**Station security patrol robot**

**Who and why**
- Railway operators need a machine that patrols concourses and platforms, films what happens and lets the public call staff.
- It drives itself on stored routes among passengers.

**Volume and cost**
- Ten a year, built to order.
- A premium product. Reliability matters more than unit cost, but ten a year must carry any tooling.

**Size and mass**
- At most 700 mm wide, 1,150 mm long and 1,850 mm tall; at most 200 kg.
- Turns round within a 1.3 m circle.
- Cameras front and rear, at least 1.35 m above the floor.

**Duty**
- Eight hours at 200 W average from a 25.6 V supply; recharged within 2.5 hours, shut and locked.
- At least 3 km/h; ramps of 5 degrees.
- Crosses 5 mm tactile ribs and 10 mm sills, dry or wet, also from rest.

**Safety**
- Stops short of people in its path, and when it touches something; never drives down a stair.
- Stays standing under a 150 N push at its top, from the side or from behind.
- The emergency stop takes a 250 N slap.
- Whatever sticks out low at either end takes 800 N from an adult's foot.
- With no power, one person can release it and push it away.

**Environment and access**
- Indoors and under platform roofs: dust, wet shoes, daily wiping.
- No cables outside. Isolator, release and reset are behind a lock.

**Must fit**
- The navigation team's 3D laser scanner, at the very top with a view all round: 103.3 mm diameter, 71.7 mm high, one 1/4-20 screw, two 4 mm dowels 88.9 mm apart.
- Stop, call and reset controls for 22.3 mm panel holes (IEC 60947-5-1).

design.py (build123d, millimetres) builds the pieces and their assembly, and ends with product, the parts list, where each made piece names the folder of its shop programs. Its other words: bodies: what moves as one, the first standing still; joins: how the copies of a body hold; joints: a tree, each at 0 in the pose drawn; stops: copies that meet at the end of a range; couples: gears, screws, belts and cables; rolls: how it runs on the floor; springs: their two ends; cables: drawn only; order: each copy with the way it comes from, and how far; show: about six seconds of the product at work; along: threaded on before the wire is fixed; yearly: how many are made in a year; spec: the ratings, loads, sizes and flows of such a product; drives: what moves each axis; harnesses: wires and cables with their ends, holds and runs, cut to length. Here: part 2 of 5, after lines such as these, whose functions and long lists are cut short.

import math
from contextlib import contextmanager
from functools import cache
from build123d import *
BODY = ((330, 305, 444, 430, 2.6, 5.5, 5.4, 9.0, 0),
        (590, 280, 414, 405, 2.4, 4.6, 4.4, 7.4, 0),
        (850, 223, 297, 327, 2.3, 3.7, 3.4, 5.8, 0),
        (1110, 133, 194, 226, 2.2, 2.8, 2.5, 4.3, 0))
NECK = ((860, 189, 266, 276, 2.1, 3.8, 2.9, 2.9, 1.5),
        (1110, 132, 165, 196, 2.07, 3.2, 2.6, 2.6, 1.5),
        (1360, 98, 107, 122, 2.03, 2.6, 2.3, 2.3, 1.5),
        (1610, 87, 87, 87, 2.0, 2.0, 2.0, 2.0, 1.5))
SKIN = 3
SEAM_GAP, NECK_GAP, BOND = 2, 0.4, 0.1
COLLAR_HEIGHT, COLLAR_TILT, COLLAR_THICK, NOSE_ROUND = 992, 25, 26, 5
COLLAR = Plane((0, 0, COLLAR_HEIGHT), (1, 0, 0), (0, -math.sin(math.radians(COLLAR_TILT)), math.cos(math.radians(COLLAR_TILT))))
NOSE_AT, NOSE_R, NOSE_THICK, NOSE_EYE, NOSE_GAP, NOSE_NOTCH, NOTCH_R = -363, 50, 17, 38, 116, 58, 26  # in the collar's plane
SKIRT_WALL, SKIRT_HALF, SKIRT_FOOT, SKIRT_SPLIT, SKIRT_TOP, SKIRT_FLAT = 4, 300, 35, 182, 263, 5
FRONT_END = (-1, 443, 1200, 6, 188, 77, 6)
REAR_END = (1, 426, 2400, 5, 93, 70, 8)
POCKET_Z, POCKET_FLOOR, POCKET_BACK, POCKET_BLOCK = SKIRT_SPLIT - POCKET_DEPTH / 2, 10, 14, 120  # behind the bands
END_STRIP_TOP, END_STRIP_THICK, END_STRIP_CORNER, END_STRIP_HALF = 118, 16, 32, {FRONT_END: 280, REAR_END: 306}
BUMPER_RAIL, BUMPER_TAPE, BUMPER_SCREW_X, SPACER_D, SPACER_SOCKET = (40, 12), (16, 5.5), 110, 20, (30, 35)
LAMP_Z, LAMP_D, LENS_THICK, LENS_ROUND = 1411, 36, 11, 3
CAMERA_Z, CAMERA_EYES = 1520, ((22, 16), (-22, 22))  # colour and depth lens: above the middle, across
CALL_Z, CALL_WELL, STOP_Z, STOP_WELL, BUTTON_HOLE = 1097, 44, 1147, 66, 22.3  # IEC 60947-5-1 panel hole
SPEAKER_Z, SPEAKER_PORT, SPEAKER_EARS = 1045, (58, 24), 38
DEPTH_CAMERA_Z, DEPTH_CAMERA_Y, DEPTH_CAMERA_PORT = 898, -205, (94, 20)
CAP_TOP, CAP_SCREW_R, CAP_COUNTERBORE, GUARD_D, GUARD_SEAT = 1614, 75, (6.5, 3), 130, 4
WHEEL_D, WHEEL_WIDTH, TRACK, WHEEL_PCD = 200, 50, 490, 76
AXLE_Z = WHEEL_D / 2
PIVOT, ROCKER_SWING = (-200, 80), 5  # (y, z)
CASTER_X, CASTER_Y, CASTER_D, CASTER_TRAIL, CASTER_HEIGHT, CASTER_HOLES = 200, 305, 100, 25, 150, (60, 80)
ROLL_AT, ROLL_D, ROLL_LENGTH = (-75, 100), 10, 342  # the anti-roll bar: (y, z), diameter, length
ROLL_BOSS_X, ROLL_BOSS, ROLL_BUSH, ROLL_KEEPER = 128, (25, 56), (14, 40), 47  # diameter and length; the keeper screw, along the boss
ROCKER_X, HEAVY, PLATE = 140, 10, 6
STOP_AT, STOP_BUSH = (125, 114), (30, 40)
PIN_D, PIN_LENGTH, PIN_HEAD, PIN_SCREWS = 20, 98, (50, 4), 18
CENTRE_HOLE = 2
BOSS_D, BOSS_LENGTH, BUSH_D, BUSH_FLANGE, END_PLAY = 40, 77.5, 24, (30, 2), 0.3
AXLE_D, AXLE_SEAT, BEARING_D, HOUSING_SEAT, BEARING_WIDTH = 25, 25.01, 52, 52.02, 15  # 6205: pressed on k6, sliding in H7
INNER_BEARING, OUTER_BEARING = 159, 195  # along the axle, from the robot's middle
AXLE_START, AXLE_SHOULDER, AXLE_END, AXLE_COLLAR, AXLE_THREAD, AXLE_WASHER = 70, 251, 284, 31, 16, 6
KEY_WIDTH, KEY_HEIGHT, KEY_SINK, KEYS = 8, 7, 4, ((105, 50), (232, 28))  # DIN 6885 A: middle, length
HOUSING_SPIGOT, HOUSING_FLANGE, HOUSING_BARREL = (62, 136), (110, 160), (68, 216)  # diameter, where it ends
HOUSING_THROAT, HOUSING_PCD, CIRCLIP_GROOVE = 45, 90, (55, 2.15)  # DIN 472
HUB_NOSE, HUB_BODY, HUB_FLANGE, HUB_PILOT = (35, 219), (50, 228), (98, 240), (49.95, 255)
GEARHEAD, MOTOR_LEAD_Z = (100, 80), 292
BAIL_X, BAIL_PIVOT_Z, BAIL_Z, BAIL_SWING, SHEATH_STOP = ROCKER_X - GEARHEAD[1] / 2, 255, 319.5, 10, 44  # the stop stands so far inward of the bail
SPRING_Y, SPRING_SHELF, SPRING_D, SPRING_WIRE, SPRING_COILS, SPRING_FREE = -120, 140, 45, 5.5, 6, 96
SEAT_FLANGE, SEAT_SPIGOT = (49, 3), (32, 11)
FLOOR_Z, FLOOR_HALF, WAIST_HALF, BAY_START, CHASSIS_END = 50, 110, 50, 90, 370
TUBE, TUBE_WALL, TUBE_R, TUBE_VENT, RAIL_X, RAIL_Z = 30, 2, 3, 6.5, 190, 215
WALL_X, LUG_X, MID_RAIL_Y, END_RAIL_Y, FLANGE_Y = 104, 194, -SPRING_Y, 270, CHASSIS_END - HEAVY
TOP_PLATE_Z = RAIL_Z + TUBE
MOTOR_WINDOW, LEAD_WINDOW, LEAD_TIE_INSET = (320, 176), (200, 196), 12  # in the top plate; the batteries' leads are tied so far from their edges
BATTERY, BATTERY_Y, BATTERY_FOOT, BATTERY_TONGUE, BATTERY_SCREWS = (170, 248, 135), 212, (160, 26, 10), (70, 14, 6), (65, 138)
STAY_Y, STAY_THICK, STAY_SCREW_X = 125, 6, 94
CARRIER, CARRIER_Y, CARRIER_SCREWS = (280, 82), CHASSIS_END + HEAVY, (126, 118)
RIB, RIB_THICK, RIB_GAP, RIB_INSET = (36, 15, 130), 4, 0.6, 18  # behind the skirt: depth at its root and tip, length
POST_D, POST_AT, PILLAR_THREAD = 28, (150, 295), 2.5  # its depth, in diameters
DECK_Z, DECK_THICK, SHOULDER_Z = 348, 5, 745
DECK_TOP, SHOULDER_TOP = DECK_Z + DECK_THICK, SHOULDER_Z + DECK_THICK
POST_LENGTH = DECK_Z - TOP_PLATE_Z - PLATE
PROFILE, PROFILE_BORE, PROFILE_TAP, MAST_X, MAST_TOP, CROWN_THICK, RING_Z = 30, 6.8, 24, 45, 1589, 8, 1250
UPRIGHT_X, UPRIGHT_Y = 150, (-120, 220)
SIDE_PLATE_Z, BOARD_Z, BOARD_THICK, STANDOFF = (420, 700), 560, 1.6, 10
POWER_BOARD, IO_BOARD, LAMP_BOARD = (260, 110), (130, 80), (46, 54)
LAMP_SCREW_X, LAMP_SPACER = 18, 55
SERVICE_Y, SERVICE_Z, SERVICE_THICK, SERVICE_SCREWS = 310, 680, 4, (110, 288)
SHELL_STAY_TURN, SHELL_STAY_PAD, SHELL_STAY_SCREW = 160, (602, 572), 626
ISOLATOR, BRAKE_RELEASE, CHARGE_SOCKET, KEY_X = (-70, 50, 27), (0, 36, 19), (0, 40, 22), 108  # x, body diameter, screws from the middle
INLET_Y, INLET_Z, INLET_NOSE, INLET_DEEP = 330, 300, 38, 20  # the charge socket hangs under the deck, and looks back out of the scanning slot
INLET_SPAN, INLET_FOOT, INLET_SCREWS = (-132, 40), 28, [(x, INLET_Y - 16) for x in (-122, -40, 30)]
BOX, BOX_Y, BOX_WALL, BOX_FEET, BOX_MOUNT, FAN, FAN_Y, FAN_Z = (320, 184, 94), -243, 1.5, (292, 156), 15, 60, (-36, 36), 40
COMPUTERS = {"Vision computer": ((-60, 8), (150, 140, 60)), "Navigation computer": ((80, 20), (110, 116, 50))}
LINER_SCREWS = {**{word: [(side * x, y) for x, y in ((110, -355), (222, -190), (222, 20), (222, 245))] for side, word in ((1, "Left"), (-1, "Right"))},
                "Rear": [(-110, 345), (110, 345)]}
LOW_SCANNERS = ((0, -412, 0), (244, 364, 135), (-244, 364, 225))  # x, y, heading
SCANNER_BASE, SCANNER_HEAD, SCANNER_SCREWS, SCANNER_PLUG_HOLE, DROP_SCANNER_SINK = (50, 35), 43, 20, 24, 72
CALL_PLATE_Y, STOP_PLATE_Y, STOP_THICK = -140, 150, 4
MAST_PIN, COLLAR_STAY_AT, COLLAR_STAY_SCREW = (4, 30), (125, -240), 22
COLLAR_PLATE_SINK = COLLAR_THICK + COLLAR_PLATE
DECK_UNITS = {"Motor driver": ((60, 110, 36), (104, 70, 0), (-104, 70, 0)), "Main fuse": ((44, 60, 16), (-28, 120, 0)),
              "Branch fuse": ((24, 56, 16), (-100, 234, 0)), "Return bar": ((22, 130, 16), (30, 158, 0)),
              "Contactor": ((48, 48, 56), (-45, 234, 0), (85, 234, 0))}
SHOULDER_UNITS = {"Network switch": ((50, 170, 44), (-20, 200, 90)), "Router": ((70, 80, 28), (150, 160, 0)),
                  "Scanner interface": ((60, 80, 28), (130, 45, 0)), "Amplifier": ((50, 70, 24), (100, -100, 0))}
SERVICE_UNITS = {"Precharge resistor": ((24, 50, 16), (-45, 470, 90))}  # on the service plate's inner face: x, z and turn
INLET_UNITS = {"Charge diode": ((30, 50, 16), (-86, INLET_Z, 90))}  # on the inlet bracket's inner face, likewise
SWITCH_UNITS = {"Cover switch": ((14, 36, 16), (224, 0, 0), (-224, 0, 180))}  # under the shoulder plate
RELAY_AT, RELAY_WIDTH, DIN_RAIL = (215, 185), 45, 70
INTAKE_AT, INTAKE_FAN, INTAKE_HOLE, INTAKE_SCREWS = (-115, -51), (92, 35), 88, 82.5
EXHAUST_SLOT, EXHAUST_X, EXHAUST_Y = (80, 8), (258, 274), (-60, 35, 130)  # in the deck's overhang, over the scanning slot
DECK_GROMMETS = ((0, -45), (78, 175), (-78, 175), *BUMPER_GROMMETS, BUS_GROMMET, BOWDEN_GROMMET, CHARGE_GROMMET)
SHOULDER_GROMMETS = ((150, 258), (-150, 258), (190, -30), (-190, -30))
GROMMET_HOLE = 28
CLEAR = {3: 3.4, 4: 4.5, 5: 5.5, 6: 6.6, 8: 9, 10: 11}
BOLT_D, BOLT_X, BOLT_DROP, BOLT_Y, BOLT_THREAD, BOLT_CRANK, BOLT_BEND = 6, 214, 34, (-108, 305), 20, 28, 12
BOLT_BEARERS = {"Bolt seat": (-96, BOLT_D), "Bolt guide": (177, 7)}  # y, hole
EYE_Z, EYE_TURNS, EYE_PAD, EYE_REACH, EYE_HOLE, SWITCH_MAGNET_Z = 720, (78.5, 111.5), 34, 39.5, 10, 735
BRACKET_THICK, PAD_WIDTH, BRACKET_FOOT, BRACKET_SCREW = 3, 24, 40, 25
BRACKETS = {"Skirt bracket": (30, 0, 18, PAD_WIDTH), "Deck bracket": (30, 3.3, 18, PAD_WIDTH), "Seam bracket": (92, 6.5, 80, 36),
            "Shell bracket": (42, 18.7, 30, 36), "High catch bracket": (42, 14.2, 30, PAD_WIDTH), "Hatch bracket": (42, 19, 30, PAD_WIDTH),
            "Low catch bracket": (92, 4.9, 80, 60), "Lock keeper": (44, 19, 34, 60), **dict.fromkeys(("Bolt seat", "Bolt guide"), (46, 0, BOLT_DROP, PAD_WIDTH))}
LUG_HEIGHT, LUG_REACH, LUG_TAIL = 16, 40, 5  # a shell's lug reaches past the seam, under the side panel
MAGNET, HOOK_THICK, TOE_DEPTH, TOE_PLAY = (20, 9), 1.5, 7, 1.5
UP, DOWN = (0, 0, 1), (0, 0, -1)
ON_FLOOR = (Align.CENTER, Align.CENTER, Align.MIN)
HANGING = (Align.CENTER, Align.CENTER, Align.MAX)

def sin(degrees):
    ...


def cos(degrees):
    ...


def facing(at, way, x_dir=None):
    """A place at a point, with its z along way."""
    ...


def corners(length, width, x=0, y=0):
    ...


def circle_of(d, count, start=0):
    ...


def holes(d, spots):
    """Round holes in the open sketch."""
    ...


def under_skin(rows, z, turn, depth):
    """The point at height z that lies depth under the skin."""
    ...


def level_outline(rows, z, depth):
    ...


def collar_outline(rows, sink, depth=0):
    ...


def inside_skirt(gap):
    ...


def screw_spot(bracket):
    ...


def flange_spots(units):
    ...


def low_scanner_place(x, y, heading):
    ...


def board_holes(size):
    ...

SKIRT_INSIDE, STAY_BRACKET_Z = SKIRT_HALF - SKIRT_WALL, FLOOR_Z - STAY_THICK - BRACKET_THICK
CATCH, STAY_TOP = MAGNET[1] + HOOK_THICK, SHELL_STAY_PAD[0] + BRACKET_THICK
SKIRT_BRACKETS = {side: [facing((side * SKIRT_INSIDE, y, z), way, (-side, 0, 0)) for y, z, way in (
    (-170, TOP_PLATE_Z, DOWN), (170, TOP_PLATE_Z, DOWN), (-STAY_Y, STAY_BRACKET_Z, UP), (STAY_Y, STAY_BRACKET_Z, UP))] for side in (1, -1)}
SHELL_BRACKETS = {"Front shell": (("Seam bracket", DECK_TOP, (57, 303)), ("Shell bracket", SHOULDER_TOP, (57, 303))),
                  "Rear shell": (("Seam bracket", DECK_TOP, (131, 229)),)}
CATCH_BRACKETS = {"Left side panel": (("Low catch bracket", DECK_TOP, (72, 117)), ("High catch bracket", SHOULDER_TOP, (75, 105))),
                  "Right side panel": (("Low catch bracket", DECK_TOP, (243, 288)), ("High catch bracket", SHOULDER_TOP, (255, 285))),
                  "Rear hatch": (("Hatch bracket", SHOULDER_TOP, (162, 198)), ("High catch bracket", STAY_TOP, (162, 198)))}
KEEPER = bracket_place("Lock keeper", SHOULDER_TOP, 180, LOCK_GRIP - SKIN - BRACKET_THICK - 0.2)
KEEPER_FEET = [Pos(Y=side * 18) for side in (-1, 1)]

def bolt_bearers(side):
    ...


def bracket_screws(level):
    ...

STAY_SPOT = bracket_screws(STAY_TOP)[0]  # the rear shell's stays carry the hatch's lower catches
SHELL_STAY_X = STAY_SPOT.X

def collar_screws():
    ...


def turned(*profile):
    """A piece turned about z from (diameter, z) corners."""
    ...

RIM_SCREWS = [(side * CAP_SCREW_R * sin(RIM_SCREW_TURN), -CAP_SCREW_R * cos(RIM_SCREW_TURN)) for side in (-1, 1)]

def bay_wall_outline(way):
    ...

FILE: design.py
def make_front_bay_wall():
    """The side of a battery bay. It carries a rocker's pivot."""
    with BuildPart() as wall:
        with BuildSketch(Plane.YZ):
            bay_wall_outline(-1)
            holes(PIN_D, [PIVOT])
        extrude(amount=PLATE / 2, both=True)
    return wall.part


def make_rear_bay_wall():
    """Its slot ends a rocker's swing."""
    reach = Vector(STOP_AT) - Vector(PIVOT)
    travel = ROCKER_SWING - math.degrees(1 / reach.length)
    path = [Vector(PIVOT) + reach.rotate(Axis.Z, angle) for angle in (-travel, 0, travel)]
    with BuildPart() as wall:
        with BuildSketch(Plane.YZ):
            bay_wall_outline(1)
            SlotArc(Edge.make_three_point_arc(*path), STOP_BUSH[0] + 2, mode=Mode.SUBTRACT)
        extrude(amount=PLATE / 2, both=True)
    return wall.part


def make_bay_flange():
    """Stands out from the mouth of a bay: it braces a caster pad against the long rail, and takes the bumper carrier."""
    root, tip, shelf = WALL_X + PLATE, CASTER_X + 20, CASTER_HEIGHT - 5
    with BuildPart() as flange:
        with BuildSketch(Plane.XZ):
            Polygon((root, FLOOR_Z), (CARRIER[0] / 2, FLOOR_Z), (CARRIER[0] / 2, shelf - 10), (CARRIER[0] / 2 + 10, shelf),
                    (tip, shelf), (tip, shelf + 25), (RAIL_X + TUBE / 2, RAIL_Z), (root, RAIL_Z), align=None)
            holes(8, [CARRIER_SCREWS])
        extrude(amount=HEAVY / 2, both=True)
    return flange.part


def make_caster_pad():
    """Built round the caster's swivel: -x runs to the bay wall, +y to the bay flange."""
    with BuildPart() as pad:
        with BuildSketch() as plan:
            with Locations((WALL_X + PLATE - CASTER_X, FLANGE_Y - CASTER_Y)):
                Rectangle(134, 109, align=(Align.MIN, Align.MAX))
            fillet(plan.vertices().group_by(Axis.X)[-1], 20)
            holes(8, corners(*CASTER_HOLES))
            holes(36, [(POST_AT[0] - CASTER_X, POST_AT[1] - CASTER_Y)])  # a driver's way to the slot post's screw
        extrude(amount=HEAVY / 2, both=True)
    return pad.part


def make_pivot_lug():
    high = RAIL_Z - PIVOT[1]
    with BuildPart() as lug:
        with BuildSketch(Plane.YZ) as outline:
            Polygon((-25, -30), (25, -30), (40, high), (-40, high), align=None)
            fillet(outline.vertices().group_by(Axis.Y)[0], 20)
            holes(PIN_D, [(0, 0)])
            holes(5, [(0, -PIN_SCREWS), (0, PIN_SCREWS)])
        extrude(amount=PLATE / 2, both=True)
    return lug.part


def make_top_plate():
    plan = inside_skirt(8)
    brackets = [b for group in SKIRT_BRACKETS.values() for b in group if b.position.Z > RAIL_Z]
    with BuildPart() as plate:
        with BuildSketch():
            add(plan)
            RectangleRounded(*MOTOR_WINDOW, 15, mode=Mode.SUBTRACT)  # the motors swing in here
            with Locations((0, -END_RAIL_Y), (0, END_RAIL_Y)):
                RectangleRounded(*LEAD_WINDOW, 15, mode=Mode.SUBTRACT)  # the leads of batteries and bumpers rise through here
            holes(CLEAR[8], corners(2 * POST_AT[0], 2 * POST_AT[1]))
            holes(5, [screw_spot(b) for b in brackets])
        extrude(amount=PLATE, dir=UP)
    return plate.part


def make_band_lug():
    """Hangs from the top plate behind a seam pocket, and takes its screw; built in the pocket's place."""
    with BuildPart() as lug:
        with BuildSketch(Plane.YZ.offset(-POCKET_BACK)) as outline:
            with Locations((0, -12)):
                Rectangle(36, TOP_PLATE_Z - POCKET_Z + 12, align=(Align.CENTER, Align.MIN))
            fillet(outline.vertices().group_by(Axis.Y)[0], 8)
            holes(5, [(0, 0)])
        extrude(amount=-PLATE)
    return lug.part


def make_skirt_rib():
    """x points into the robot, z down from the top plate."""
    root, tip, length = RIB
    with BuildPart() as rib:
        with BuildSketch(Plane.XZ) as outline:
            Polygon((0, 0), (root, 0), (tip, length), (0, length), align=None)
            fillet(outline.vertices().group_by(Axis.Y)[-1], 5)
        extrude(amount=RIB_THICK / 2, both=True)
    return rib.part


def make_skirt_stay():
    with BuildPart() as stay:
        with BuildSketch():
            RectangleRounded(2 * SKIRT_INSIDE - 16, 28, 4)
            holes(CLEAR[6], [(-STAY_SCREW_X, 0), (STAY_SCREW_X, 0)])
            holes(5, [(side * (SKIRT_INSIDE - BRACKET_SCREW), 0) for side in (-1, 1)])
        extrude(amount=-STAY_THICK)
    return stay.part


def bent(thickness, width, *path):
    """Sheet bent along a path of (y, z) corners, with the metal on the path's left; inside radius one thickness."""
    points = [Vector(0, *p) for p in path]
    ways = [(b - a).normalized() for a, b in zip(points, points[1:])]
    lefts = [Vector(1, 0, 0).cross(way) for way in (ways[0], *ways, ways[-1])]
    others = [p + (a + b) * (thickness / (1 + a.dot(b))) for p, a, b in zip(points, lefts, lefts[1:])]
    face = Face(Wire.make_polygon(points + others[::-1]))
    for k in range(1, len(points) - 1):
        turns_left = ways[k - 1].cross(ways[k]).X > 0
        for corner, outside in ((points[k], turns_left), (others[k], not turns_left)):
            face = face.fillet_2d(thickness * (1 + outside), [face.vertices().sort_by_distance(corner)[0]])
    return Solid.extrude(face.translate((-width / 2, 0, 0)), (width, 0, 0))


def pierce(way, d, *spots, depth=10):
    """Holes along way through the sheet at each spot of the open part."""
    with Locations(*[facing(spot, way) for spot in spots]):
        Cylinder(d / 2, depth, mode=Mode.SUBTRACT)


def make_bumper_carrier():
    """It also closes the battery bay."""
    with BuildPart() as carrier:
        with BuildSketch(Plane.XZ.offset(-CARRIER_Y)):
            with Locations((0, FLOOR_Z)):
                RectangleRounded(*CARRIER, 6, align=(Align.CENTER, Align.MIN))
            holes(CLEAR[8], [(side * CARRIER_SCREWS[0], CARRIER_SCREWS[1]) for side in (-1, 1)])
        extrude(amount=HEAVY)
    return carrier.part


def make_bumper_socket():
    d, length = SPACER_SOCKET
    with BuildPart() as socket:
        Cylinder(d / 2, length, align=ON_FLOOR)
        Hole(SPACER_D / 2)
        chamfer(socket.edges().filter_by(GeomType.CIRCLE), 0.5)
    return socket.part


def bumper_back(end):
    return end[1] + SKIRT_WALL / 2 + END_STRIP_THICK


def tapped_end(d):
    """The corners of a round bar's end at z = 0, tapped M8."""
    deep, drill = PILLAR_THREAD * 8, 6.8
    return [(0, deep + 4 + 0.3 * drill), (drill, deep + 4), (drill, deep), (8, deep), (8, 0), (d - 1, 0), (d, 0.5)]


def bumper_spacer(end):
    """Screwed to the bumper's rail at z = 0 and bonded into the end strip; its nose slides into a socket and butts on the carrier."""
    length, shank = bumper_back(end) - CARRIER_Y, SPACER_D - 2 * BOND
    return turned(*tapped_end(shank), (shank, length - 4), (shank - 4, length), (0, length))


def make_front_bumper_spacer():
    return bumper_spacer(FRONT_END)


def make_rear_bumper_spacer():
    return bumper_spacer(REAR_END)


def make_slot_post():
    foot = tapped_end(POST_D)
    return turned(*foot, *[(across, POST_LENGTH - z) for across, z in foot[::-1]])


# ---------------------------------------------------------------- suspension and drive

def make_rocker():
    """It trails from its pivot and carries a drive wheel; a spring bears on its back, and its tail carries the stop."""
    nose, tail = PIVOT[0] - 32, STOP_AT[0] + 27
    with BuildPart() as rocker:
        with BuildSketch(Plane.YZ) as outline:
            Polygon((nose, 48), (-172, 48), (-145, 62), (-80, 62), (-55, 42), (55, 42), (100, 88), (tail, 88), (tail, SPRING_SHELF), (80, SPRING_SHELF),
                    (55, 158), (-55, 158), (-80, SPRING_SHELF), (SPRING_Y - 32, SPRING_SHELF), (nose, 108), align=None)
            fillet(outline.vertices(), 10)
            holes(BOSS_D + 0.2, [PIVOT])
            holes(ROLL_BOSS[0] + 0.2, [ROLL_AT])
            holes(10, [STOP_AT])
            holes(HOUSING_SPIGOT[0] + 0.4, [(0, AXLE_Z)])
            holes(CLEAR[8], [(y, AXLE_Z + z) for y, z in circle_of(HOUSING_PCD, 4, 45)])
        extrude(amount=HEAVY / 2, both=True)
    return rocker.part


def make_pivot_boss():
    with BuildPart() as boss:
        Cylinder(BOSS_D / 2, BOSS_LENGTH)
        Hole(BUSH_D / 2)
        chamfer(boss.edges().filter_by(GeomType.CIRCLE), 0.5)
    return boss.part


def make_roll_boss():
    """Welded through a rocker. Its bush takes one end of the anti-roll bar, and a screw across its mouth keeps the bar in."""
    d, length = ROLL_BOSS
    with BuildPart() as boss:
        Cylinder(d / 2, length, align=ON_FLOOR)
        Hole(ROLL_BUSH[0] / 2)
        chamfer(boss.edges().filter_by(GeomType.CIRCLE), 0.5)
        pierce((1, 0, 0), 6, (-d / 2, 0, ROLL_KEEPER), depth=d)
    return boss.part


def make_roll_bar():
    """It bends when one rocker rises against the other, and moves freely with both."""
    with BuildPart() as bar:
        Cylinder(ROLL_D / 2, ROLL_LENGTH)
        chamfer(bar.edges().filter_by(GeomType.CIRCLE), 1)
    return bar.part


def make_pivot_pin():
    shank, (head, thick) = PIN_D - 0.04, PIN_HEAD  # 20 f7
    blank = turned((0, CENTRE_HOLE - PIN_LENGTH), (2 * CENTRE_HOLE, -PIN_LENGTH), (shank - 2, -PIN_LENGTH), (shank, 2 - PIN_LENGTH), (shank, 0),
                   (head, 0), (head, thick - 0.5), (head - 1, thick), (0, thick))
    with BuildPart() as pin:
        add(blank)
        with Locations((-PIN_SCREWS, 0), (PIN_SCREWS, 0)):
            Hole(CLEAR[5] / 2)
    return pin.part


def make_spring_seat():
    (flange, thick), (spigot, high) = SEAT_FLANGE, SEAT_SPIGOT
    return turned((0, 0), (flange, 0), (flange, thick), (spigot, thick), (spigot, high - 3), (spigot - 3, high), (0, high))


SPRING_LENGTH = RAIL_Z - SPRING_SHELF - 2 * SEAT_FLANGE[1]


def make_arm_spring():
    bore = SPRING_D - 2 * SPRING_WIRE
    return turned((bore, 0), (SPRING_D, 0), (SPRING_D, SPRING_LENGTH), (bore, SPRING_LENGTH))


def make_axle():
    """z runs outward from the robot's middle."""
    free, tight, seat_end = AXLE_D - 0.04, AXLE_SEAT, OUTER_BEARING + BEARING_WIDTH
    blank = turned((0, AXLE_START + CENTRE_HOLE), (2 * CENTRE_HOLE, AXLE_START),
                   (free - 2, AXLE_START), (free, AXLE_START + 1), (free, INNER_BEARING - 1), (tight, INNER_BEARING),
                   (tight, INNER_BEARING + BEARING_WIDTH), (AXLE_COLLAR, INNER_BEARING + BEARING_WIDTH), (AXLE_COLLAR, OUTER_BEARING),
                   (tight, OUTER_BEARING), (tight, seat_end - 1), (free, seat_end), (free, AXLE_SHOULDER - 1), (free - 2, AXLE_SHOULDER),
                   (AXLE_THREAD - 3, AXLE_SHOULDER), (AXLE_THREAD - 3, AXLE_SHOULDER + 4), (AXLE_THREAD, AXLE_SHOULDER + 4),
                   (AXLE_THREAD, AXLE_END - 1.5), (AXLE_THREAD - 3, AXLE_END), (2 * CENTRE_HOLE, AXLE_END), (0, AXLE_END - CENTRE_HOLE))
    with BuildPart() as axle:
        add(blank)
        with BuildSketch(Plane.YZ.offset(AXLE_D / 2 - KEY_SINK)):
            for middle, length in KEYS:
                with Locations((0, middle)):
                    SlotOverall(length, KEY_WIDTH, rotation=90)
        extrude(amount=KEY_HEIGHT, mode=Mode.SUBTRACT)
    return axle.part


def make_bearing_housing():
    (spigot, start), (flange, face), (barrel, end) = HOUSING_SPIGOT, HOUSING_FLANGE, HOUSING_BARREL
    seat, clip, (groove, wide) = ROCKER_X + HEAVY, OUTER_BEARING + BEARING_WIDTH, CIRCLIP_GROOVE
    blank = turned((HOUSING_THROAT, start), (spigot - 2, start), (spigot - 0.05, start + 1), (spigot - 0.05, seat), (flange, seat), (flange, face),
                   (barrel, face), (barrel, end - 1), (barrel - 2, end), (BEARING_D + 2, end), (HOUSING_SEAT, end - 1), (HOUSING_SEAT, clip + wide),
                   (groove, clip + wide), (groove, clip), (HOUSING_SEAT, clip), (HOUSING_SEAT, INNER_BEARING), (HOUSING_THROAT, INNER_BEARING))
    with BuildPart() as housing:
        add(blank)
        pierce(UP, CLEAR[8], *[(x, y, seat) for x, y in circle_of(HOUSING_PCD, 4, 45)], depth=30)
    return housing.part


BEARING_SPACER = (HOUSING_THROAT, BEARING_D - 0.1, OUTER_BEARING - INNER_BEARING - BEARING_WIDTH - 0.1)


def make_bearing_spacer():
    """Between the outer rings: a push on the outer bearing's ring reaches the inner bearing's."""
    return ring(*BEARING_SPACER)


HUB_KEYWAY = AXLE_D / 2 + 3.3  # DIN 6885


def make_wheel_hub():
    start = OUTER_BEARING + BEARING_WIDTH
    blank = turned((AXLE_D + 1, start), (HUB_NOSE[0], start), HUB_NOSE, (HUB_BODY[0], HUB_NOSE[1]), HUB_BODY, (HUB_FLANGE[0], HUB_BODY[1]), HUB_FLANGE,
                   (HUB_PILOT[0], HUB_FLANGE[1]), (HUB_PILOT[0], HUB_PILOT[1] - 1), (HUB_PILOT[0] - 2, HUB_PILOT[1]), (AXLE_D, HUB_PILOT[1]), (AXLE_D, start + 0.5))
    with BuildPart() as hub:
        add(blank)
        pierce(UP, 8, *[(x, y, HUB_BODY[1]) for x, y in circle_of(WHEEL_PCD, 5)], depth=30)
        Box(HUB_KEYWAY, KEY_WIDTH, 600, align=(Align.MIN, Align.CENTER, Align.CENTER), mode=Mode.SUBTRACT)
    return hub.part


# ---------------------------------------------------------------- upper frame

UPRIGHTS = [(side * UPRIGHT_X, y) for side in (1, -1) for y in UPRIGHT_Y]
MASTS = [(MAST_X, 0), (-MAST_X, 0)]
SERVICE_SPOTS = [(side * SERVICE_SCREWS[0], SERVICE_SCREWS[1]) for side in (-1, 1)]
RAIL_SPOTS = [(RELAY_AT[0] + side * (DIN_RAIL / 2 - 8), RELAY_AT[1]) for side in (-1, 1)]
INTAKE_SPOTS = corners(INTAKE_SCREWS, INTAKE_SCREWS, *INTAKE_AT)
ANGLE_LEG, ANGLE_SCREW = 38, 25
MAST_WINDOW = (2 * MAST_X + PROFILE + 44, PROFILE + 1, 0.5)
DROP_SCREWS = [(side * 15, NOSE_AT + 76) for side in (-1, 1)]
DEPTH_CAMERA_FOOT = (DEPTH_CAMERA_Y - COLLAR_THICK * sin(COLLAR_TILT)) / cos(COLLAR_TILT)
COLLAR_STAYS = [Pos(X=side * COLLAR_STAY_AT[0]) for side in (1, -1)]
COLLAR_STAY_FEET = [(place.position.X, COLLAR_STAY_AT[1] - COLLAR_STAY_SCREW) for place in COLLAR_STAYS]
COLLAR_STAY_KNEE = (COLLAR_STAY_AT[1] - COLLAR_PLATE_SINK * sin(COLLAR_TILT)) / cos(COLLAR_TILT)  # along the collar's plane
COLLAR_STAY_HEADS = [(x, COLLAR_STAY_KNEE + COLLAR_STAY_SCREW) for x, _ in COLLAR_STAY_FEET]


def make_deck():
    plan = level_outline(BODY, DECK_Z, SKIN + 3)
    with BuildPart() as deck:
        with BuildSketch():
            add(plan)
            holes(CLEAR[8], UPRIGHTS + MASTS + corners(2 * POST_AT[0], 2 * POST_AT[1]))
            holes(GROMMET_HOLE, DECK_GROMMETS)
            holes(INTAKE_HOLE, [INTAKE_AT])
            with Locations(*[(side * x, y) for side in (-1, 1) for x in EXHAUST_X for y in EXHAUST_Y]):
                SlotOverall(*EXHAUST_SLOT, rotation=90, mode=Mode.SUBTRACT)
            holes(CLEAR[5], sum(LINER_SCREWS.values(), SERVICE_SPOTS))
            holes(5, INLET_SCREWS + bracket_screws(DECK_TOP) + corners(*BOX_FEET, y=BOX_Y))
            holes(4, flange_spots(DECK_UNITS) + RAIL_SPOTS + INTAKE_SPOTS)
            for scanner in LOW_SCANNERS:
                place = low_scanner_place(*scanner)
                holes(CLEAR[3], [(place * Pos(side * SCANNER_SCREWS, 0)).position for side in (-1, 1)])
                holes(SCANNER_PLUG_HOLE, [(place * Pos(0, 16)).position])
        extrude(amount=DECK_THICK, dir=UP)
    return deck.part


def make_shoulder_plate():
    plan = level_outline(BODY, SHOULDER_TOP, SKIN + 12)
    with BuildPart() as plate:
        with BuildSketch():
            add(plan)
            RectangleRounded(*MAST_WINDOW, mode=Mode.SUBTRACT)
            with Locations((0, -215)):
                RectangleRounded(200, 110, 20, mode=Mode.SUBTRACT)  # warm air rises through here
            holes(CLEAR[8], UPRIGHTS)
            holes(GROMMET_HOLE, SHOULDER_GROMMETS)
            holes(CLEAR[5], SERVICE_SPOTS + COLLAR_STAY_FEET)
            holes(5, [screw_spot(place) for side in (1, -1) for _, place in bolt_bearers(side)])
            holes(5, bracket_screws(SHOULDER_TOP) + [screw_spot(KEEPER * foot) for foot in KEEPER_FEET] + corners(2 * MAST_X, PROFILE + 2 * ANGLE_SCREW))
            holes(4, flange_spots(SHOULDER_UNITS) + flange_spots(SWITCH_UNITS))
        extrude(amount=DECK_THICK, dir=UP)
    return plate.part


def profile_section():
    """30 x 30 aluminium profile with four 8 mm slots."""
    with BuildSketch() as section:
        RectangleRounded(PROFILE, PROFILE, 2)
        Circle(PROFILE_BORE / 2, mode=Mode.SUBTRACT)
        with PolarLocations(0, 4):
            Polygon((16, -4.1), (16, 4.1), (12.8, 4.1), (12.8, 8.2), (10.2, 8.2), (6, 4), (6, -4), (10.2, -8.2), (12.8, -8.2), (12.8, -4.1), align=None, mode=Mode.SUBTRACT)
    return section.sketch


def profile(length):
    section = profile_section()
    with BuildPart() as bar:
        extrude(section, length)
        pierce(UP, 8, (0, 0, 0), (0, 0, length), depth=2 * PROFILE_TAP)
    return bar.part


def make_upright():
    return profile(SHOULDER_Z - DECK_TOP)

def make_mast():
    bar = profile(MAST_TOP - DECK_TOP)
    with BuildPart() as mast:
        add(bar)
        pierce((0, 1, 0), MAST_PIN[0], *[(0, 0, z - DECK_TOP) for _, z in MAST_STOPS.values()], depth=PROFILE)
    return mast.part


def angle_bracket(lean):
    """Across both masts: its leg lies on them, leaning over its foot by lean."""
    leg = Vector(0, sin(lean), cos(lean))
    with BuildPart() as angle:
        add(bent(3, 2 * MAST_X + 24, (leg.Y * ANGLE_LEG, leg.Z * ANGLE_LEG), (0, 0), (ANGLE_LEG, 0)))
        pierce(UP, CLEAR[5], *[(x, ANGLE_SCREW, 0) for x, _ in MASTS])
        pierce((0, leg.Z, -leg.Y), CLEAR[5], *[Vector(x, 0) + leg * ANGLE_SCREW for x, _ in MASTS])
    return angle.part


def make_mast_gusset():
    return angle_bracket(0)


def make_collar_angle():
    return angle_bracket(-COLLAR_TILT)


def make_collar_stay():
    """Stands on the shoulder plate, which also carries the front shell, and sets the height of the collar plate's nose."""
    y, foot, reach = COLLAR_STAY_AT[1], SHOULDER_TOP + BRACKET_THICK, COLLAR_STAY_SCREW + 10
    tip, screw, knee = (COLLAR.from_local_coords((0, COLLAR_STAY_KNEE + along, -COLLAR_PLATE_SINK)) for along in (reach, COLLAR_STAY_SCREW, 0))
    with BuildPart() as stay:
        add(bent(BRACKET_THICK, PAD_WIDTH, (tip.Y, tip.Z), (y, knee.Z), (y, foot), (y - reach, foot)))
        pierce(COLLAR.z_dir, CLEAR[5], screw)
        pierce(UP, 5, (0, y - COLLAR_STAY_SCREW, foot))
    return stay.part


def make_collar_plate():
    """Carries collar and neck; built on the collar's plane."""
    plan = collar_outline(BODY, COLLAR_THICK, SKIN + 2.5).translate((0, 0, COLLAR_THICK))
    with BuildPart() as plate:
        with BuildSketch(Plane.XY.offset(-COLLAR_PLATE_SINK)):
            add(plan)
            with Locations((0, -13)):
                RectangleRounded(MAST_WINDOW[0], 40, 2, mode=Mode.SUBTRACT)
            with Locations((0, -130), (0, 115)):
                RectangleRounded(170, 110, 25, mode=Mode.SUBTRACT)
            with Locations((0, NOSE_AT)):
                RectangleRounded(60, 56, 6, mode=Mode.SUBTRACT)
            holes(CLEAR[4], collar_screws())
            holes(5, [COLLAR.to_local_coords((place * Pos(x, ANGLE_SCREW)).position) for place in COLLAR_ANGLES for x, _ in MASTS] + COLLAR_STAY_HEADS)
            holes(4, DROP_SCREWS + [(side * 20, DEPTH_CAMERA_FOOT + 36) for side in (-1, 1)])
        extrude(amount=COLLAR_PLATE_SINK - COLLAR_THICK, dir=UP)
    return plate.part


def collar_angle_place(way, sink):
    """The front angle stands on the collar plate, the rear one hangs under it."""
    y = way * PROFILE / 2
    return facing((0, y, COLLAR_HEIGHT + (y * sin(COLLAR_TILT) - sink) / cos(COLLAR_TILT)), COLLAR.z_dir * -way, (-1, 0, 0))


COLLAR_ANGLES = (collar_angle_place(-1, COLLAR_THICK), collar_angle_place(1, COLLAR_PLATE_SINK))


def make_mast_ring():
    plan = level_outline(NECK, RING_Z + DECK_THICK, SKIN + 0.7)
    with BuildPart() as ring:
        with BuildSketch():
            add(plan)
            RectangleRounded(*MAST_WINDOW, mode=Mode.SUBTRACT)
            with Locations((0, -85), (0, 90)):
                SlotOverall(90, 50, mode=Mode.SUBTRACT)
            holes(5, [(x, PROFILE / 2 + ANGLE_SCREW) for x, _ in MASTS])
        extrude(amount=DECK_THICK, dir=UP)
    return ring.part


SCANNER_DOWELS, SCANNER_LEAD = [(0, -44.45), (0, 44.45)], (18, 0)  # the top scanner's base: 1/4-20 screw, two dowels


def make_crown_plate():
    with BuildPart() as plate:
        with BuildSketch():
            Circle(NECK[-1][1] - SKIN - 3)
            holes(CLEAR[6], [(0, 0)])
            holes(12, [SCANNER_LEAD])
            holes(3, circle_of(2 * CAP_SCREW_R, 4, 45) + [(x, way * y) for x, y in RIM_SCREWS for way in (-1, 1)])
            holes(4, SCANNER_DOWELS)
        extrude(amount=-CROWN_THICK)
        with Locations(*MASTS):
            CounterSinkHole(CLEAR[8] / 2, 9, counter_sink_angle=90)
    return plate.part


HEAD_SCREW_Z, CAMERA_SCREW_Z = (1450, 1565), (CAMERA_Z - 30, CAMERA_Z + 30)


def make_head_plate():
    """It butts on the crown plate, from which the neck hangs."""
    with BuildPart() as plate:
        with BuildSketch(Plane.XZ.offset(PROFILE / 2)):
            with Locations((0, LAMP_Z - 20)):
                RectangleRounded(2 * MAST_X + 24, MAST_TOP - LAMP_Z + 20, 6, align=(Align.CENTER, Align.MIN))
            holes(CLEAR[5], [(x, z) for x, _ in MASTS for z in HEAD_SCREW_Z])
            holes(CLEAR[4], [(0, z) for z in CAMERA_SCREW_Z])
            holes(CLEAR[3], [(-LAMP_SCREW_X, LAMP_Z), (LAMP_SCREW_X, LAMP_Z)])
        extrude(amount=3)
    return plate.part


CALL_ARM_Z, STOP_ARM_Z = CALL_Z + 42, STOP_Z - 48
# Brackets that rest on a pin in each mast: which way the pins stand out, and their height
MAST_STOPS = {name: (way, z - MAST_PIN[0] / 2) for name, way, z in (
    ("Collar angle", 1, COLLAR_ANGLES[1].position.Z - ANGLE_LEG), ("Intercom bracket", -1, CALL_ARM_Z - 3), ("Stop bracket", 1, STOP_ARM_Z - ANGLE_LEG))}


def make_intercom_bracket():
    with BuildPart() as bracket:
        add(bent(3, 2 * MAST_X + 20, (-PROFILE / 2 - 3, CALL_ARM_Z + ANGLE_LEG), (-PROFILE / 2 - 3, CALL_ARM_Z), (CALL_PLATE_Y, CALL_ARM_Z), (CALL_PLATE_Y, SPEAKER_Z - 24)))
        pierce((0, 1, 0), CLEAR[5], *[(x, -PROFILE / 2, CALL_ARM_Z + ANGLE_SCREW) for x, _ in MASTS])
        pierce((0, 1, 0), BUTTON_HOLE, (0, CALL_PLATE_Y, CALL_Z))
        pierce((0, 1, 0), CLEAR[3], *[(side * SPEAKER_EARS, CALL_PLATE_Y, SPEAKER_Z) for side in (-1, 1)])
        with BuildSketch(Plane((0, CALL_PLATE_Y, SPEAKER_Z), (1, 0, 0), (0, 1, 0))):
            SlotOverall(*SPEAKER_PORT)
        extrude(amount=3, mode=Mode.SUBTRACT)
    return bracket.part


def make_stop_bracket():
    """Of steel: a slap of 250 N moves the well 1.3, clear of the neck."""
    root = PROFILE / 2 + STOP_THICK
    with BuildPart() as bracket:
        add(bent(STOP_THICK, 2 * MAST_X + 20, (root, STOP_ARM_Z - ANGLE_LEG), (root, STOP_ARM_Z), (STOP_PLATE_Y, STOP_ARM_Z), (STOP_PLATE_Y, STOP_Z + 30)))
        pierce((0, 1, 0), CLEAR[5], *[(x, PROFILE / 2, STOP_ARM_Z - ANGLE_SCREW) for x, _ in MASTS])
        pierce((0, 1, 0), BUTTON_HOLE, (0, STOP_PLATE_Y, STOP_Z))
    return bracket.part


def make_drop_scanner_bracket():
    with BuildPart() as bracket:
        add(bent(2, 50, (NOSE_AT - 16, -DROP_SCANNER_SINK - 2), (NOSE_AT + 56, -DROP_SCANNER_SINK - 2), (NOSE_AT + 56, -COLLAR_PLATE_SINK - 2), (NOSE_AT + 88, -COLLAR_PLATE_SINK - 2)))
        pierce(UP, CLEAR[4], *[(x, y, -COLLAR_PLATE_SINK) for x, y in DROP_SCREWS])
        pierce(UP, CLEAR[3], *[(side * SCANNER_SCREWS, NOSE_AT, -DROP_SCANNER_SINK) for side in (-1, 1)])
        pierce(UP, SCANNER_PLUG_HOLE, (0, NOSE_AT + 16, -DROP_SCANNER_SINK))
    return bracket.part


DEPTH_CAMERA_BASE = COLLAR.from_local_coords((0, DEPTH_CAMERA_FOOT, -COLLAR_THICK))


def make_depth_camera_bracket():
    heel, toe = DEPTH_CAMERA_BASE, DEPTH_CAMERA_BASE + COLLAR.y_dir * 46
    with BuildPart() as bracket:
        add(bent(2, 64, (heel.Y, DEPTH_CAMERA_Z + 10), (heel.Y, heel.Z), (toe.Y, toe.Z)))
        pierce(COLLAR.z_dir, CLEAR[4], *[heel + COLLAR.y_dir * 36 + Vector(side * 20, 0) for side in (-1, 1)])
        pierce((0, 1, 0), CLEAR[3], *[(side * 22.5, heel.Y, DEPTH_CAMERA_Z) for side in (-1, 1)])
    return bracket.part


def side_plate(board):
    """Braces two uprights and carries a board; built with the board's middle at the origin, facing +z."""
    span, (low, high) = UPRIGHT_Y[1] - UPRIGHT_Y[0], SIDE_PLATE_Z
    with BuildPart() as plate:
        with BuildSketch():
            RectangleRounded(span + PROFILE, high - low, 6)
            holes(CLEAR[5], corners(span, high - low - 40))
            holes(4.2, board_holes(board))
        extrude(amount=3)
    return plate.part


def make_power_plate():
    return side_plate(POWER_BOARD)


def make_signal_plate():
    return side_plate(IO_BOARD)


def make_service_plate():
    lip = SERVICE_SCREWS[1] - 12
    with BuildPart() as plate:
        add(bent(SERVICE_THICK, 260, (lip, DECK_TOP), (SERVICE_Y, DECK_TOP), (SERVICE_Y, SHOULDER_Z), (lip, SHOULDER_Z)))
        for x, d, screws in (ISOLATOR, BRAKE_RELEASE):
            pierce((0, 1, 0), d + 1, (x, SERVICE_Y, SERVICE_Z))
            pierce((0, 1, 0), 4, *[(x + side * screws, SERVICE_Y, SERVICE_Z + side * screws) for side in (-1, 1)])
        pierce(UP, 5, *[(x, y, z) for x, y in SERVICE_SPOTS for z in (DECK_TOP, SHOULDER_Z)])
        pierce((0, 1, 0), 4, *[(x, SERVICE_Y, z) for x, z, _ in flange_spots(SERVICE_UNITS)])
        pierce((0, 1, 0), BUTTON_HOLE, (KEY_X, SERVICE_Y, SERVICE_Z))
        pierce((0, 1, 0), 4, *[(side * SHELL_STAY_X, SERVICE_Y, SHELL_STAY_SCREW) for side in (-1, 1)])
    return plate.part


def make_inlet_bracket():
    """Hangs under the deck, and carries the charge socket and its diode."""
    (x, d, screws), (right, left) = CHARGE_SOCKET, INLET_SPAN
    with BuildPart() as bracket:
        with Locations(((left + right) / 2, 0)):
            add(bent(BRACKET_THICK, left - right, (INLET_Y, INLET_Z - 32), (INLET_Y, DECK_Z), (INLET_Y - INLET_FOOT, DECK_Z)))
        pierce((0, 1, 0), d + 1, (x, INLET_Y, INLET_Z))
        pierce((0, 1, 0), 4, *[(x + k * screws, INLET_Y, INLET_Z + k * screws) for k in (-1, 1)], *[(x, INLET_Y, z) for x, z, _ in flange_spots(INLET_UNITS)])
        pierce(UP, CLEAR[5], *at_height(DECK_Z, INLET_SCREWS))
    return bracket.part


def make_shell_stay():
    """Ties the rear shell's upper edge to the service plate."""
    top, foot = (under_skin(BODY, z, SHELL_STAY_TURN, SKIN + BOND + BRACKET_THICK) for z in SHELL_STAY_PAD)
    with BuildPart() as stay:
        add(bent(BRACKET_THICK, PAD_WIDTH, (SERVICE_Y, SHELL_STAY_SCREW + 10), (SERVICE_Y, top.Z), (top.Y, top.Z), (foot.Y, foot.Z)))
        pierce((0, 1, 0), CLEAR[4], (0, SERVICE_Y, SHELL_STAY_SCREW))
        pierce(UP, 5, (0, STAY_SPOT.Y, STAY_TOP))
    return stay.part


def computer_screws(name):
    (x, y), (length, width, _) = COMPUTERS[name]
    return corners(length - 30, width - 30, x, y)


LID_SCREWS = [(side, y, BOX[2] - 12) for side in (1, -1) for y in (-60, 60)]


def make_control_box():
    """A tray with two sides and a front; the back is open for the plugs. The fans draw air from end to end."""
    (length, width, high), t = BOX, BOX_WALL
    with BuildPart() as box:
        add(bent(t, width, (-length / 2, high), (-length / 2, 0), (length / 2, 0), (length / 2, high)), rotation=(0, 0, 90))
        add(bent(t, length - 10, (-width / 2 - 5, high), (-width / 2 - 5, 0), (0, 0)))
        pierce(UP, CLEAR[5], *corners(*BOX_FEET))
        pierce(UP, CLEAR[4], *[spot for name in COMPUTERS for spot in computer_screws(name)])
        pierce((1, 0, 0), 5.4, *[(side * length / 2, y, z) for side, y, z in LID_SCREWS])
        pierce((1, 0, 0), FAN - 4, *[(side * length / 2, y, FAN_Z) for side in (-1, 1) for y in FAN_Y])
        pierce((1, 0, 0), CLEAR[4], *[(length / 2, y + k * 25, FAN_Z + k * 25) for y in FAN_Y for k in (-1, 1)])
    return box.part


def make_control_box_lid():
    half, top = BOX[0] / 2 + BOX_WALL, BOX[2] + 2 * BOX_WALL
    with BuildPart() as lid:
        add(bent(BOX_WALL, BOX[1] + 10, (half, top - 24), (half, top), (-half, top), (-half, top - 24)), rotation=(0, 0, 90))
        pierce((1, 0, 0), CLEAR[4], *[(side * half, y, z) for side, y, z in LID_SCREWS])
    return lid.part


def cover_bracket(kind):
    """Its foot points along +x, into the robot."""
    high, lean, pad, width = BRACKETS[kind]
    with BuildPart() as bracket:
        add(bent(BRACKET_THICK, width, (high * sin(lean), high * cos(lean)), (0, 0), (BRACKET_FOOT, 0)), rotation=(0, 0, -90))
        with BuildSketch():
            with Locations((BRACKET_SCREW, 0)), Locations(*KEEPER_FEET if kind == "Lock keeper" else [Location()]):
                SlotCenterToCenter(4, CLEAR[5])
        extrude(amount=BRACKET_THICK, mode=Mode.SUBTRACT)
        for covers, d in ((CATCH_BRACKETS, CLEAR[4]), (SHELL_BRACKETS, 5)):
            if any(kind == row[0] for rows in covers.values() for row in rows):
                pierce((cos(lean), 0, -sin(lean)), d, (pad * sin(lean), 0, pad * cos(lean)))
        if kind in BOLT_BEARERS:
            pierce((1, 0, 0), BOLT_BEARERS[kind][1], (0, 0, pad))
    return bracket.part


def make_skirt_bracket():
    return cover_bracket("Skirt bracket")


def make_seam_bracket():
    return cover_bracket("Seam bracket")


def make_deck_bracket():
    return cover_bracket("Deck bracket")


def make_shell_bracket():
    return cover_bracket("Shell bracket")


def make_low_catch_bracket():
    return cover_bracket("Low catch bracket")


def make_high_catch_bracket():
    return cover_bracket("High catch bracket")


def make_hatch_bracket():
    return cover_bracket("Hatch bracket")


def make_lock_keeper():
    return cover_bracket("Lock keeper")


def make_bolt_seat():
    return cover_bracket("Bolt seat")


def make_bolt_guide():
    return cover_bracket("Bolt guide")


def make_panel_bolt():
    """Its thread starts at z = 0. Its crank hangs along x: it swings clear of the shoulder plate, and the shut hatch keeps it from turning."""
    with BuildPart() as bolt:
        with BuildLine(Plane.XZ):
            FilletPolyline((0, 0), (0, BOLT_Y[1] - BOLT_Y[0]), (BOLT_CRANK, BOLT_Y[1] - BOLT_Y[0]), radius=BOLT_BEND)
        with BuildSketch():
            Circle(BOLT_D / 2)
        sweep()
        chamfer(bolt.faces().filter_by(GeomType.PLANE).edges(), 1)
    return bolt.part


def make_panel_eye():
    """Its pad is bonded inside a side panel, at z = 0; the bolt passes its ear."""
    with BuildPart() as eye:
        add(bent(BRACKET_THICK, PAD_WIDTH, (EYE_PAD / 2, 0), (-EYE_PAD / 2, 0), (-EYE_PAD / 2, -EYE_REACH - PAD_WIDTH / 2)))
        pierce((0, 1, 0), EYE_HOLE, (0, -EYE_PAD / 2, -EYE_REACH))
    return eye.part


def make_shell_lug():
    """Its crowned block is bonded inside a shell; its tail lies on a bracket at z = 0, where a driver reaches it through the side opening."""
    half = PAD_WIDTH / 2
    with BuildPart() as lug:
        with BuildSketch(Plane.XZ):
            with BuildLine():
                crown = ThreePointArc((half, LUG_HEIGHT - 0.6), (0, LUG_HEIGHT), (-half, LUG_HEIGHT - 0.6))
                Polyline(crown @ 1, (-half, 0), (LUG_REACH + 7, 0), (LUG_REACH + 10, 1.5), (LUG_REACH + 10, LUG_TAIL), (LUG_REACH - 7, LUG_TAIL), crown @ 0)
            make_face()
        extrude(amount=13, both=True)
        with Locations((LUG_REACH, 0)):
            Hole(3)
    return lug.part


def make_panel_hook():
    """Bonded inside a panel: it hangs on a pot magnet, which draws it home. z points outward, y up."""
    with BuildPart() as hook:
        add(bent(HOOK_THICK, 22, (-12, 0), (MAGNET[0] / 2, 0), (MAGNET[0] / 2, 1 - MAGNET[1])))
    return hook.part


def make_toe_hook():
    """Bonded at a side panel's foot, like a panel hook; it reaches over the magnet and down behind the low catch bracket."""
    high, _, pad, _ = BRACKETS["Low catch bracket"]
    behind = -MAGNET[1] - BRACKET_THICK - TOE_PLAY
    with BuildPart() as hook:
        add(bent(HOOK_THICK, 22, (-12, 0), (high - pad, 0), (high - pad, behind), (high - pad - TOE_DEPTH, behind)))
    return hook.part


def bare_board(size, spots):
    with BuildPart() as board:
        with BuildSketch():
            Rectangle(*size)
            holes(3.2, spots)
        extrude(amount=BOARD_THICK)
    return board.part


def make_power_board():
    return bare_board(POWER_BOARD, board_holes(POWER_BOARD))


def make_signal_board():
    return bare_board(IO_BOARD, board_holes(IO_BOARD))


def make_lamp_board():
    return bare_board(LAMP_BOARD, [(-LAMP_SCREW_X, 0), (LAMP_SCREW_X, 0)])


# ---------------------------------------------------------------- bought parts

# Machine screws are class 10.9 or better, with a nylon locking patch.
SCREW_KINDS = {"Cap screw": "ISO4762", "Button screw": "ISO7380", "Countersunk screw": "ISO10642"}
CAP_HEAD = {3: 5.5, 4: 7, 5: 8.5, 6: 10, 6.35: 9.5, 8: 13, 10: 16}
MOUTHS = {"RJ45": (12, 10), "USB-A": (13, 5.5), "USB-C": (9, 3.5), "barrel": (6, 6), "jack": (4, 4), "XT90": (21, 10.5), "SB50": (36, 16), "M12 8": (12, 12),
          "JST PH 3": (8, 4.6), "JST XH 2": (7.5, 5.8), "JST XH 3": (10, 5.8), "JST XH 4": (12.5, 5.8),
          "Micro-Fit 2x2": (7, 7), "Micro-Fit 2x4": (13, 7), "Mini-Fit 2x4": (18.2, 9.8), "Mega-Fit 2x3": (18.5, 13), "pluggable 5.08 2": (10.4, 8.4)}
# Sockets and leads of bought units: kind, middle of the mouth, way out
SOCKETS = {
    "Battery": {"out": ("SB50", (-15, BATTERY_SCREWS[1], 90), UP), "bus": ("Micro-Fit 2x2", (30, BATTERY_SCREWS[1], 90), UP)},
    "Gearmotor": {"lead": ("lead", (MOTOR_LEAD_Z - AXLE_Z, 0, -4), UP)},
    "Motor driver": {"motor": ("Mega-Fit 2x3", (0, 40, 36), UP), "encoder": ("Micro-Fit 2x4", (0, 15, 36), UP), "supply": ("XT90", (0, -12, 36), UP),
                     "bus": ("JST XH 3", (0, -42, 36), UP), "safety": ("Mini-Fit 2x4", (19, -30, 36), UP)},
    "Main fuse": {key: ("ring M5", (x, y, 16), (0, y, 0)) for key, x, y in (("in", 0, -20), ("out1", -12, 20), ("out2", 12, 20))},
    "Branch fuse": {"out": ("ring M5", (0, 17, 16), (0, 1, 0)), "in": ("ring M5", (0, -17, 16), (0, -1, 0))},
    "Return bar": {str(k + 1): ("ring M5", (0, 21 * k - 52.5, 16), (1, 0, 0)) for k in range(6)},
    "Contactor": {"a": ("ring M5", (-12, 0, 56), (-1, 0, 0)), "b": ("ring M5", (12, 0, 56), (1, 0, 0)), "coil": ("JST XH 4", (0, 24, 24), (0, 1, 0))},
    "Precharge resistor": {"a": ("ring M5", (0, 12, 16), (-1, 0, 0)), "b": ("ring M5", (0, -12, 16), (-1, 0, 0))},
    "Charge diode": {"in": ("ring M5", (0, -14, 16), (0, -1, 0)), "out": ("ring M5", (0, 14, 16), (0, 1, 0))},
    "Cover switch": {"lead": ("lead", (-7, 0, 9), (-1, 0, 0))},
    "Isolator": {key: ("ring M6", (x, 0, -45), (0, -1, 0)) for key, x in (("in1", -17), ("in2", 0), ("out", 17))},
    "Brake release": {"tags": ("solder", (0, 6, -40), DOWN)},
    "Charge socket": {"power": ("screw", (0, -6, -INLET_DEEP), DOWN), "pilot": ("screw", (0, 10, -INLET_DEEP), DOWN)},
    "Key switch": {"tags": ("solder", (0, 0, -32), DOWN)}, "Call button": {"tags": ("solder", (0, 0, -32), DOWN)}, "Stop button": {"tags": ("solder", (0, 0, -32), DOWN)},
    "Safety relay": {**{key: ("ferrule", (0, 20 * k - 40, 100), UP) for k, key in enumerate("abcfg")},
                     "d": ("ferrule", (0, -48, 65), (0, -1, 0)), "e": ("ferrule", (0, -48, 40), (0, -1, 0))},
    "Vision computer": {"dc": ("barrel", (60, 70, 46), (0, 1, 0)), "lan": ("RJ45", (55, 70, 20), (0, 1, 0)), "usb1": ("USB-A", (30, 70, 20), (0, 1, 0)),
                        "usb2": ("USB-A", (8, 70, 20), (0, 1, 0)), "usb3": ("USB-A", (-14, 70, 20), (0, 1, 0)), "audio": ("jack", (-34, 70, 20), (0, 1, 0))},
    "Navigation computer": {"dc": ("barrel", (35, 58, 14), (0, 1, 0)), "lan": ("RJ45", (-40, 58, 32), (0, 1, 0)), "usb": ("USB-A", (-15, 58, 32), (0, 1, 0)),
                            "bus": ("JST XH 3", (10, 58, 32), (0, 1, 0)), "batteries": ("Micro-Fit 2x2", (-22, 58, 14), (0, 1, 0))},
    "Network switch": {"dc": ("pluggable 5.08 2", (0, -76, 44), UP), **{str(k + 1): ("RJ45", (0, 18 * k - 54, 44), UP) for k in range(8)}},
    "Router": {"dc": ("pluggable 5.08 2", (18, -24, 28), UP), "lan": ("RJ45", (-18, -10, 28), UP)},
    "Scanner interface": {"dc": ("pluggable 5.08 2", (18, 0, 28), UP), "lan": ("RJ45", (-12, 24, 28), UP), "head": ("M12 8", (-12, -20, 28), UP)},
    "Amplifier": {"dc": ("pluggable 5.08 2", (14, -20, 24), UP), "in": ("jack", (-14, -20, 24), UP), "out": ("JST XH 2", (0, 20, 24), UP)},
    "Planar scanner": {"dc": ("JST XH 6", (0, 12, 0), DOWN), "lan": ("lead", (0, 21, 0), DOWN)},
    "Top scanner": {"lead": ("lead", (*SCANNER_LEAD, 0), DOWN)},
    "AI camera": {"usb": ("USB-C", (0, -42, 16), (0, -1, 0))}, "Depth camera": {"usb": ("USB-C", (-39.5, 5, 0), DOWN)},
    "Ultrasonic unit": {"pins": ("JST PH 3", (0, 0, -8), DOWN)}, "Speaker": {"tags": ("solder", (0, 0, 20), UP)},
    "Intake fan": {"lead": ("lead", (-30, INTAKE_FAN[0] / 2, 12), (0, 1, 0))},
    "Fan": {"lead": ("lead", (0, FAN / 2, 8), (0, 1, 0))}, "Bumper switch": {"lead": ("lead", (0, 0, 0), (-1, 0, 0))},
}


def sockets_of(name):
    """Cuts the unit's sockets into the open part, and stands its studs on it."""
    for kind, at, out in SOCKETS[name].values():
        if kind in MOUTHS:
            with Locations(facing(at, out, (1, 0, 0))):
                Box(*MOUTHS[kind], 5, mode=Mode.SUBTRACT)
        elif kind.startswith("ring"):
            with Locations(at):
                Cylinder(int(kind[-1]) / 2, 22)


def flanged_unit(name, round_body=False):
    length, width, high = {**DECK_UNITS, **SHOULDER_UNITS, **SERVICE_UNITS, **INLET_UNITS, **SWITCH_UNITS}[name][0]
    with BuildPart() as unit:
        with BuildSketch():
            Circle(length / 2) if round_body else RectangleRounded(length, width, 3)
        extrude(amount=high)
        with BuildSketch():
            RectangleRounded(min(length, 30), width + 24, 4)
            holes(CLEAR[4], [(0, way * (width / 2 + 6)) for way in (-1, 1)])
        extrude(amount=3)
        sockets_of(name)
    return unit.part


def make_motor_driver():
    return flanged_unit("Motor driver")


def make_main_fuse():
    return flanged_unit("Main fuse")


def make_branch_fuse():
    return flanged_unit("Branch fuse")


def make_return_bar():
    return flanged_unit("Return bar")


def make_contactor():
    return flanged_unit("Contactor", round_body=True)


def make_precharge_resistor():
    return flanged_unit("Precharge resistor")


def make_charge_diode():
    return flanged_unit("Charge diode")


def make_cover_switch():
    return flanged_unit("Cover switch")


def make_switch_magnet():
    with BuildPart() as magnet:
        Box(13, 36, 13, align=HANGING)
        fillet(magnet.edges().filter_by(Axis.Z), 3)
    return magnet.part


def make_network_switch():
    return flanged_unit("Network switch")


def make_router():
    case = flanged_unit("Router")
    with BuildPart() as router:
        add(case)
        with Locations((0, 30), (22, 30)):
            Cylinder(4.5, 105, align=ON_FLOOR)  # aerials
    return router.part


def make_scanner_interface():
    return flanged_unit("Scanner interface")


def make_amplifier():
    return flanged_unit("Amplifier")


def computer(name):
    length, width, high = COMPUTERS[name][1]
    with BuildPart() as case:
        Box(length, width, high + 8, align=ON_FLOOR)
        with Locations((0, 0, high)), GridLocations(0, 12, 1, width // 12):
            Box(length, 8, 8, align=ON_FLOOR, mode=Mode.SUBTRACT)  # cooling ribs
        pierce(UP, 4, *[(x, y, 0) for x, y in corners(length - 30, width - 30)], depth=16)
        sockets_of(name)
    return case.part


def make_vision_computer():
    return computer("Vision computer")


def make_navigation_computer():
    return computer("Navigation computer")


def make_fan():
    with BuildPart() as fan:
        with BuildSketch():
            RectangleRounded(FAN, FAN, 4)
            Circle(FAN / 2 - 2, mode=Mode.SUBTRACT)
            Circle(13)
            with PolarLocations(20, 7):
                Rectangle(18, 2)
            holes(4, corners(50, 50))
        extrude(amount=15)
        with BuildSketch(Plane.XY, Plane.XY.offset(14)):  # finger guards
            for r in (24, 19):
                Circle(r)
                Circle(r - 1.2, mode=Mode.SUBTRACT)
        extrude(amount=1)
    return fan.part


def make_intake_fan():
    side, high = INTAKE_FAN
    with BuildPart() as fan:
        with BuildSketch():
            RectangleRounded(side, side, 5)
            Circle(INTAKE_HOLE / 2, mode=Mode.SUBTRACT)
            Circle(17)
            with PolarLocations(30, 7):
                Rectangle(30, 2)
            holes(CLEAR[4], corners(INTAKE_SCREWS, INTAKE_SCREWS))
        extrude(amount=high)
        with BuildSketch(Plane.XY, Plane.XY.offset(high - 1)):
            for r in (38, 31, 24):
                Circle(r)
                Circle(r - 1.2, mode=Mode.SUBTRACT)
        extrude(amount=1)
    return fan.part


def make_battery():
    """A slide-in module: a tongue at its inner end, its foot and both sockets at its outer end, +y."""
    (wide, reach, high), end = BATTERY_TONGUE, BATTERY[1] / 2
    with BuildPart() as battery:
        Box(*BATTERY, align=ON_FLOOR)
        fillet(battery.edges().filter_by(Axis.Z), 4)
        with BuildSketch(Plane.YZ):
            Polygon((-end, 0), (-end, high), (-end - reach / 2, high), (-end - reach, high / 2), (-end - reach, 0), align=None)
        extrude(amount=wide / 2, both=True)
        with Locations((0, end + BATTERY_FOOT[1] / 2)):
            Box(*BATTERY_FOOT, align=ON_FLOOR)
            Box(84, BATTERY_FOOT[1], 90, align=ON_FLOOR)
        pierce(UP, CLEAR[8], *[(side * BATTERY_SCREWS[0], BATTERY_SCREWS[1], 0) for side in (-1, 1)], depth=30)
        sockets_of("Battery")
    return battery.part


def make_gearmotor():
    """z = 0 is the gearhead's flange; motor, brake and encoder stand along x."""
    side, deep = GEARHEAD
    with BuildPart() as unit:
        with BuildSketch():
            RectangleRounded(side, side, 12)
        extrude(amount=-deep)
        with BuildSketch(Plane((side / 2, 0, -deep / 2), (0, 1, 0), (1, 0, 0))):
            RectangleRounded(76, 76, 14)  # motor
        extrude(amount=88)
        with Locations(facing((side / 2 + 88, 0, -deep / 2), (1, 0, 0))):
            Cylinder(35, 38, align=ON_FLOOR)  # brake
            Cylinder(30, 68, align=ON_FLOOR)  # encoder
        with Locations((BAIL_PIVOT_Z - AXLE_Z, 0, -deep / 2)):
            Cylinder(3, 82, rotation=(90, 0, 0))  # the release bail's pivots
        with Locations((BAIL_Z - AXLE_Z + 6, 0, -deep / 2 - SHEATH_STOP)):
            Box(110, 16, 6.5, align=(Align.MAX, Align.CENTER, Align.MIN))  # on the motor's body, the stop of the release cable's sheath
        pierce(UP, 3, (BAIL_Z - AXLE_Z, 0, -deep / 2 - SHEATH_STOP), depth=16)
        with Locations((MOTOR_LEAD_Z - AXLE_Z, 0, -4)):
            Cylinder(10, 14, align=HANGING)  # cable outlet
        Cylinder(HOUSING_SPIGOT[0] / 2, 10, mode=Mode.SUBTRACT)
        Hole(20.05)
        pierce(UP, 60.1, (0, 0, -deep / 2), depth=14.1)
        pierce(UP, 8, *[(x, y, 0) for x, y in circle_of(HOUSING_PCD, 4, 45)], depth=36)
    return unit.part


def make_brake_bail():
    """The brake's release lever, over the encoder. It swings about y, and z is up."""
    reach = BAIL_Z - BAIL_PIVOT_Z
    with BuildPart() as bail:
        with BuildSketch(Plane.YZ):
            with Locations((0, -6)):
                Rectangle(79, reach + 9, align=(Align.CENTER, Align.MIN))
                Rectangle(71, reach + 3, align=(Align.CENTER, Align.MIN), mode=Mode.SUBTRACT)
        extrude(amount=6, both=True)
        pierce((0, 1, 0), 6.1, (0, 0, 0), depth=80)
        pierce((1, 0, 0), 2, (0, 0, reach), depth=14)
    return bail.part
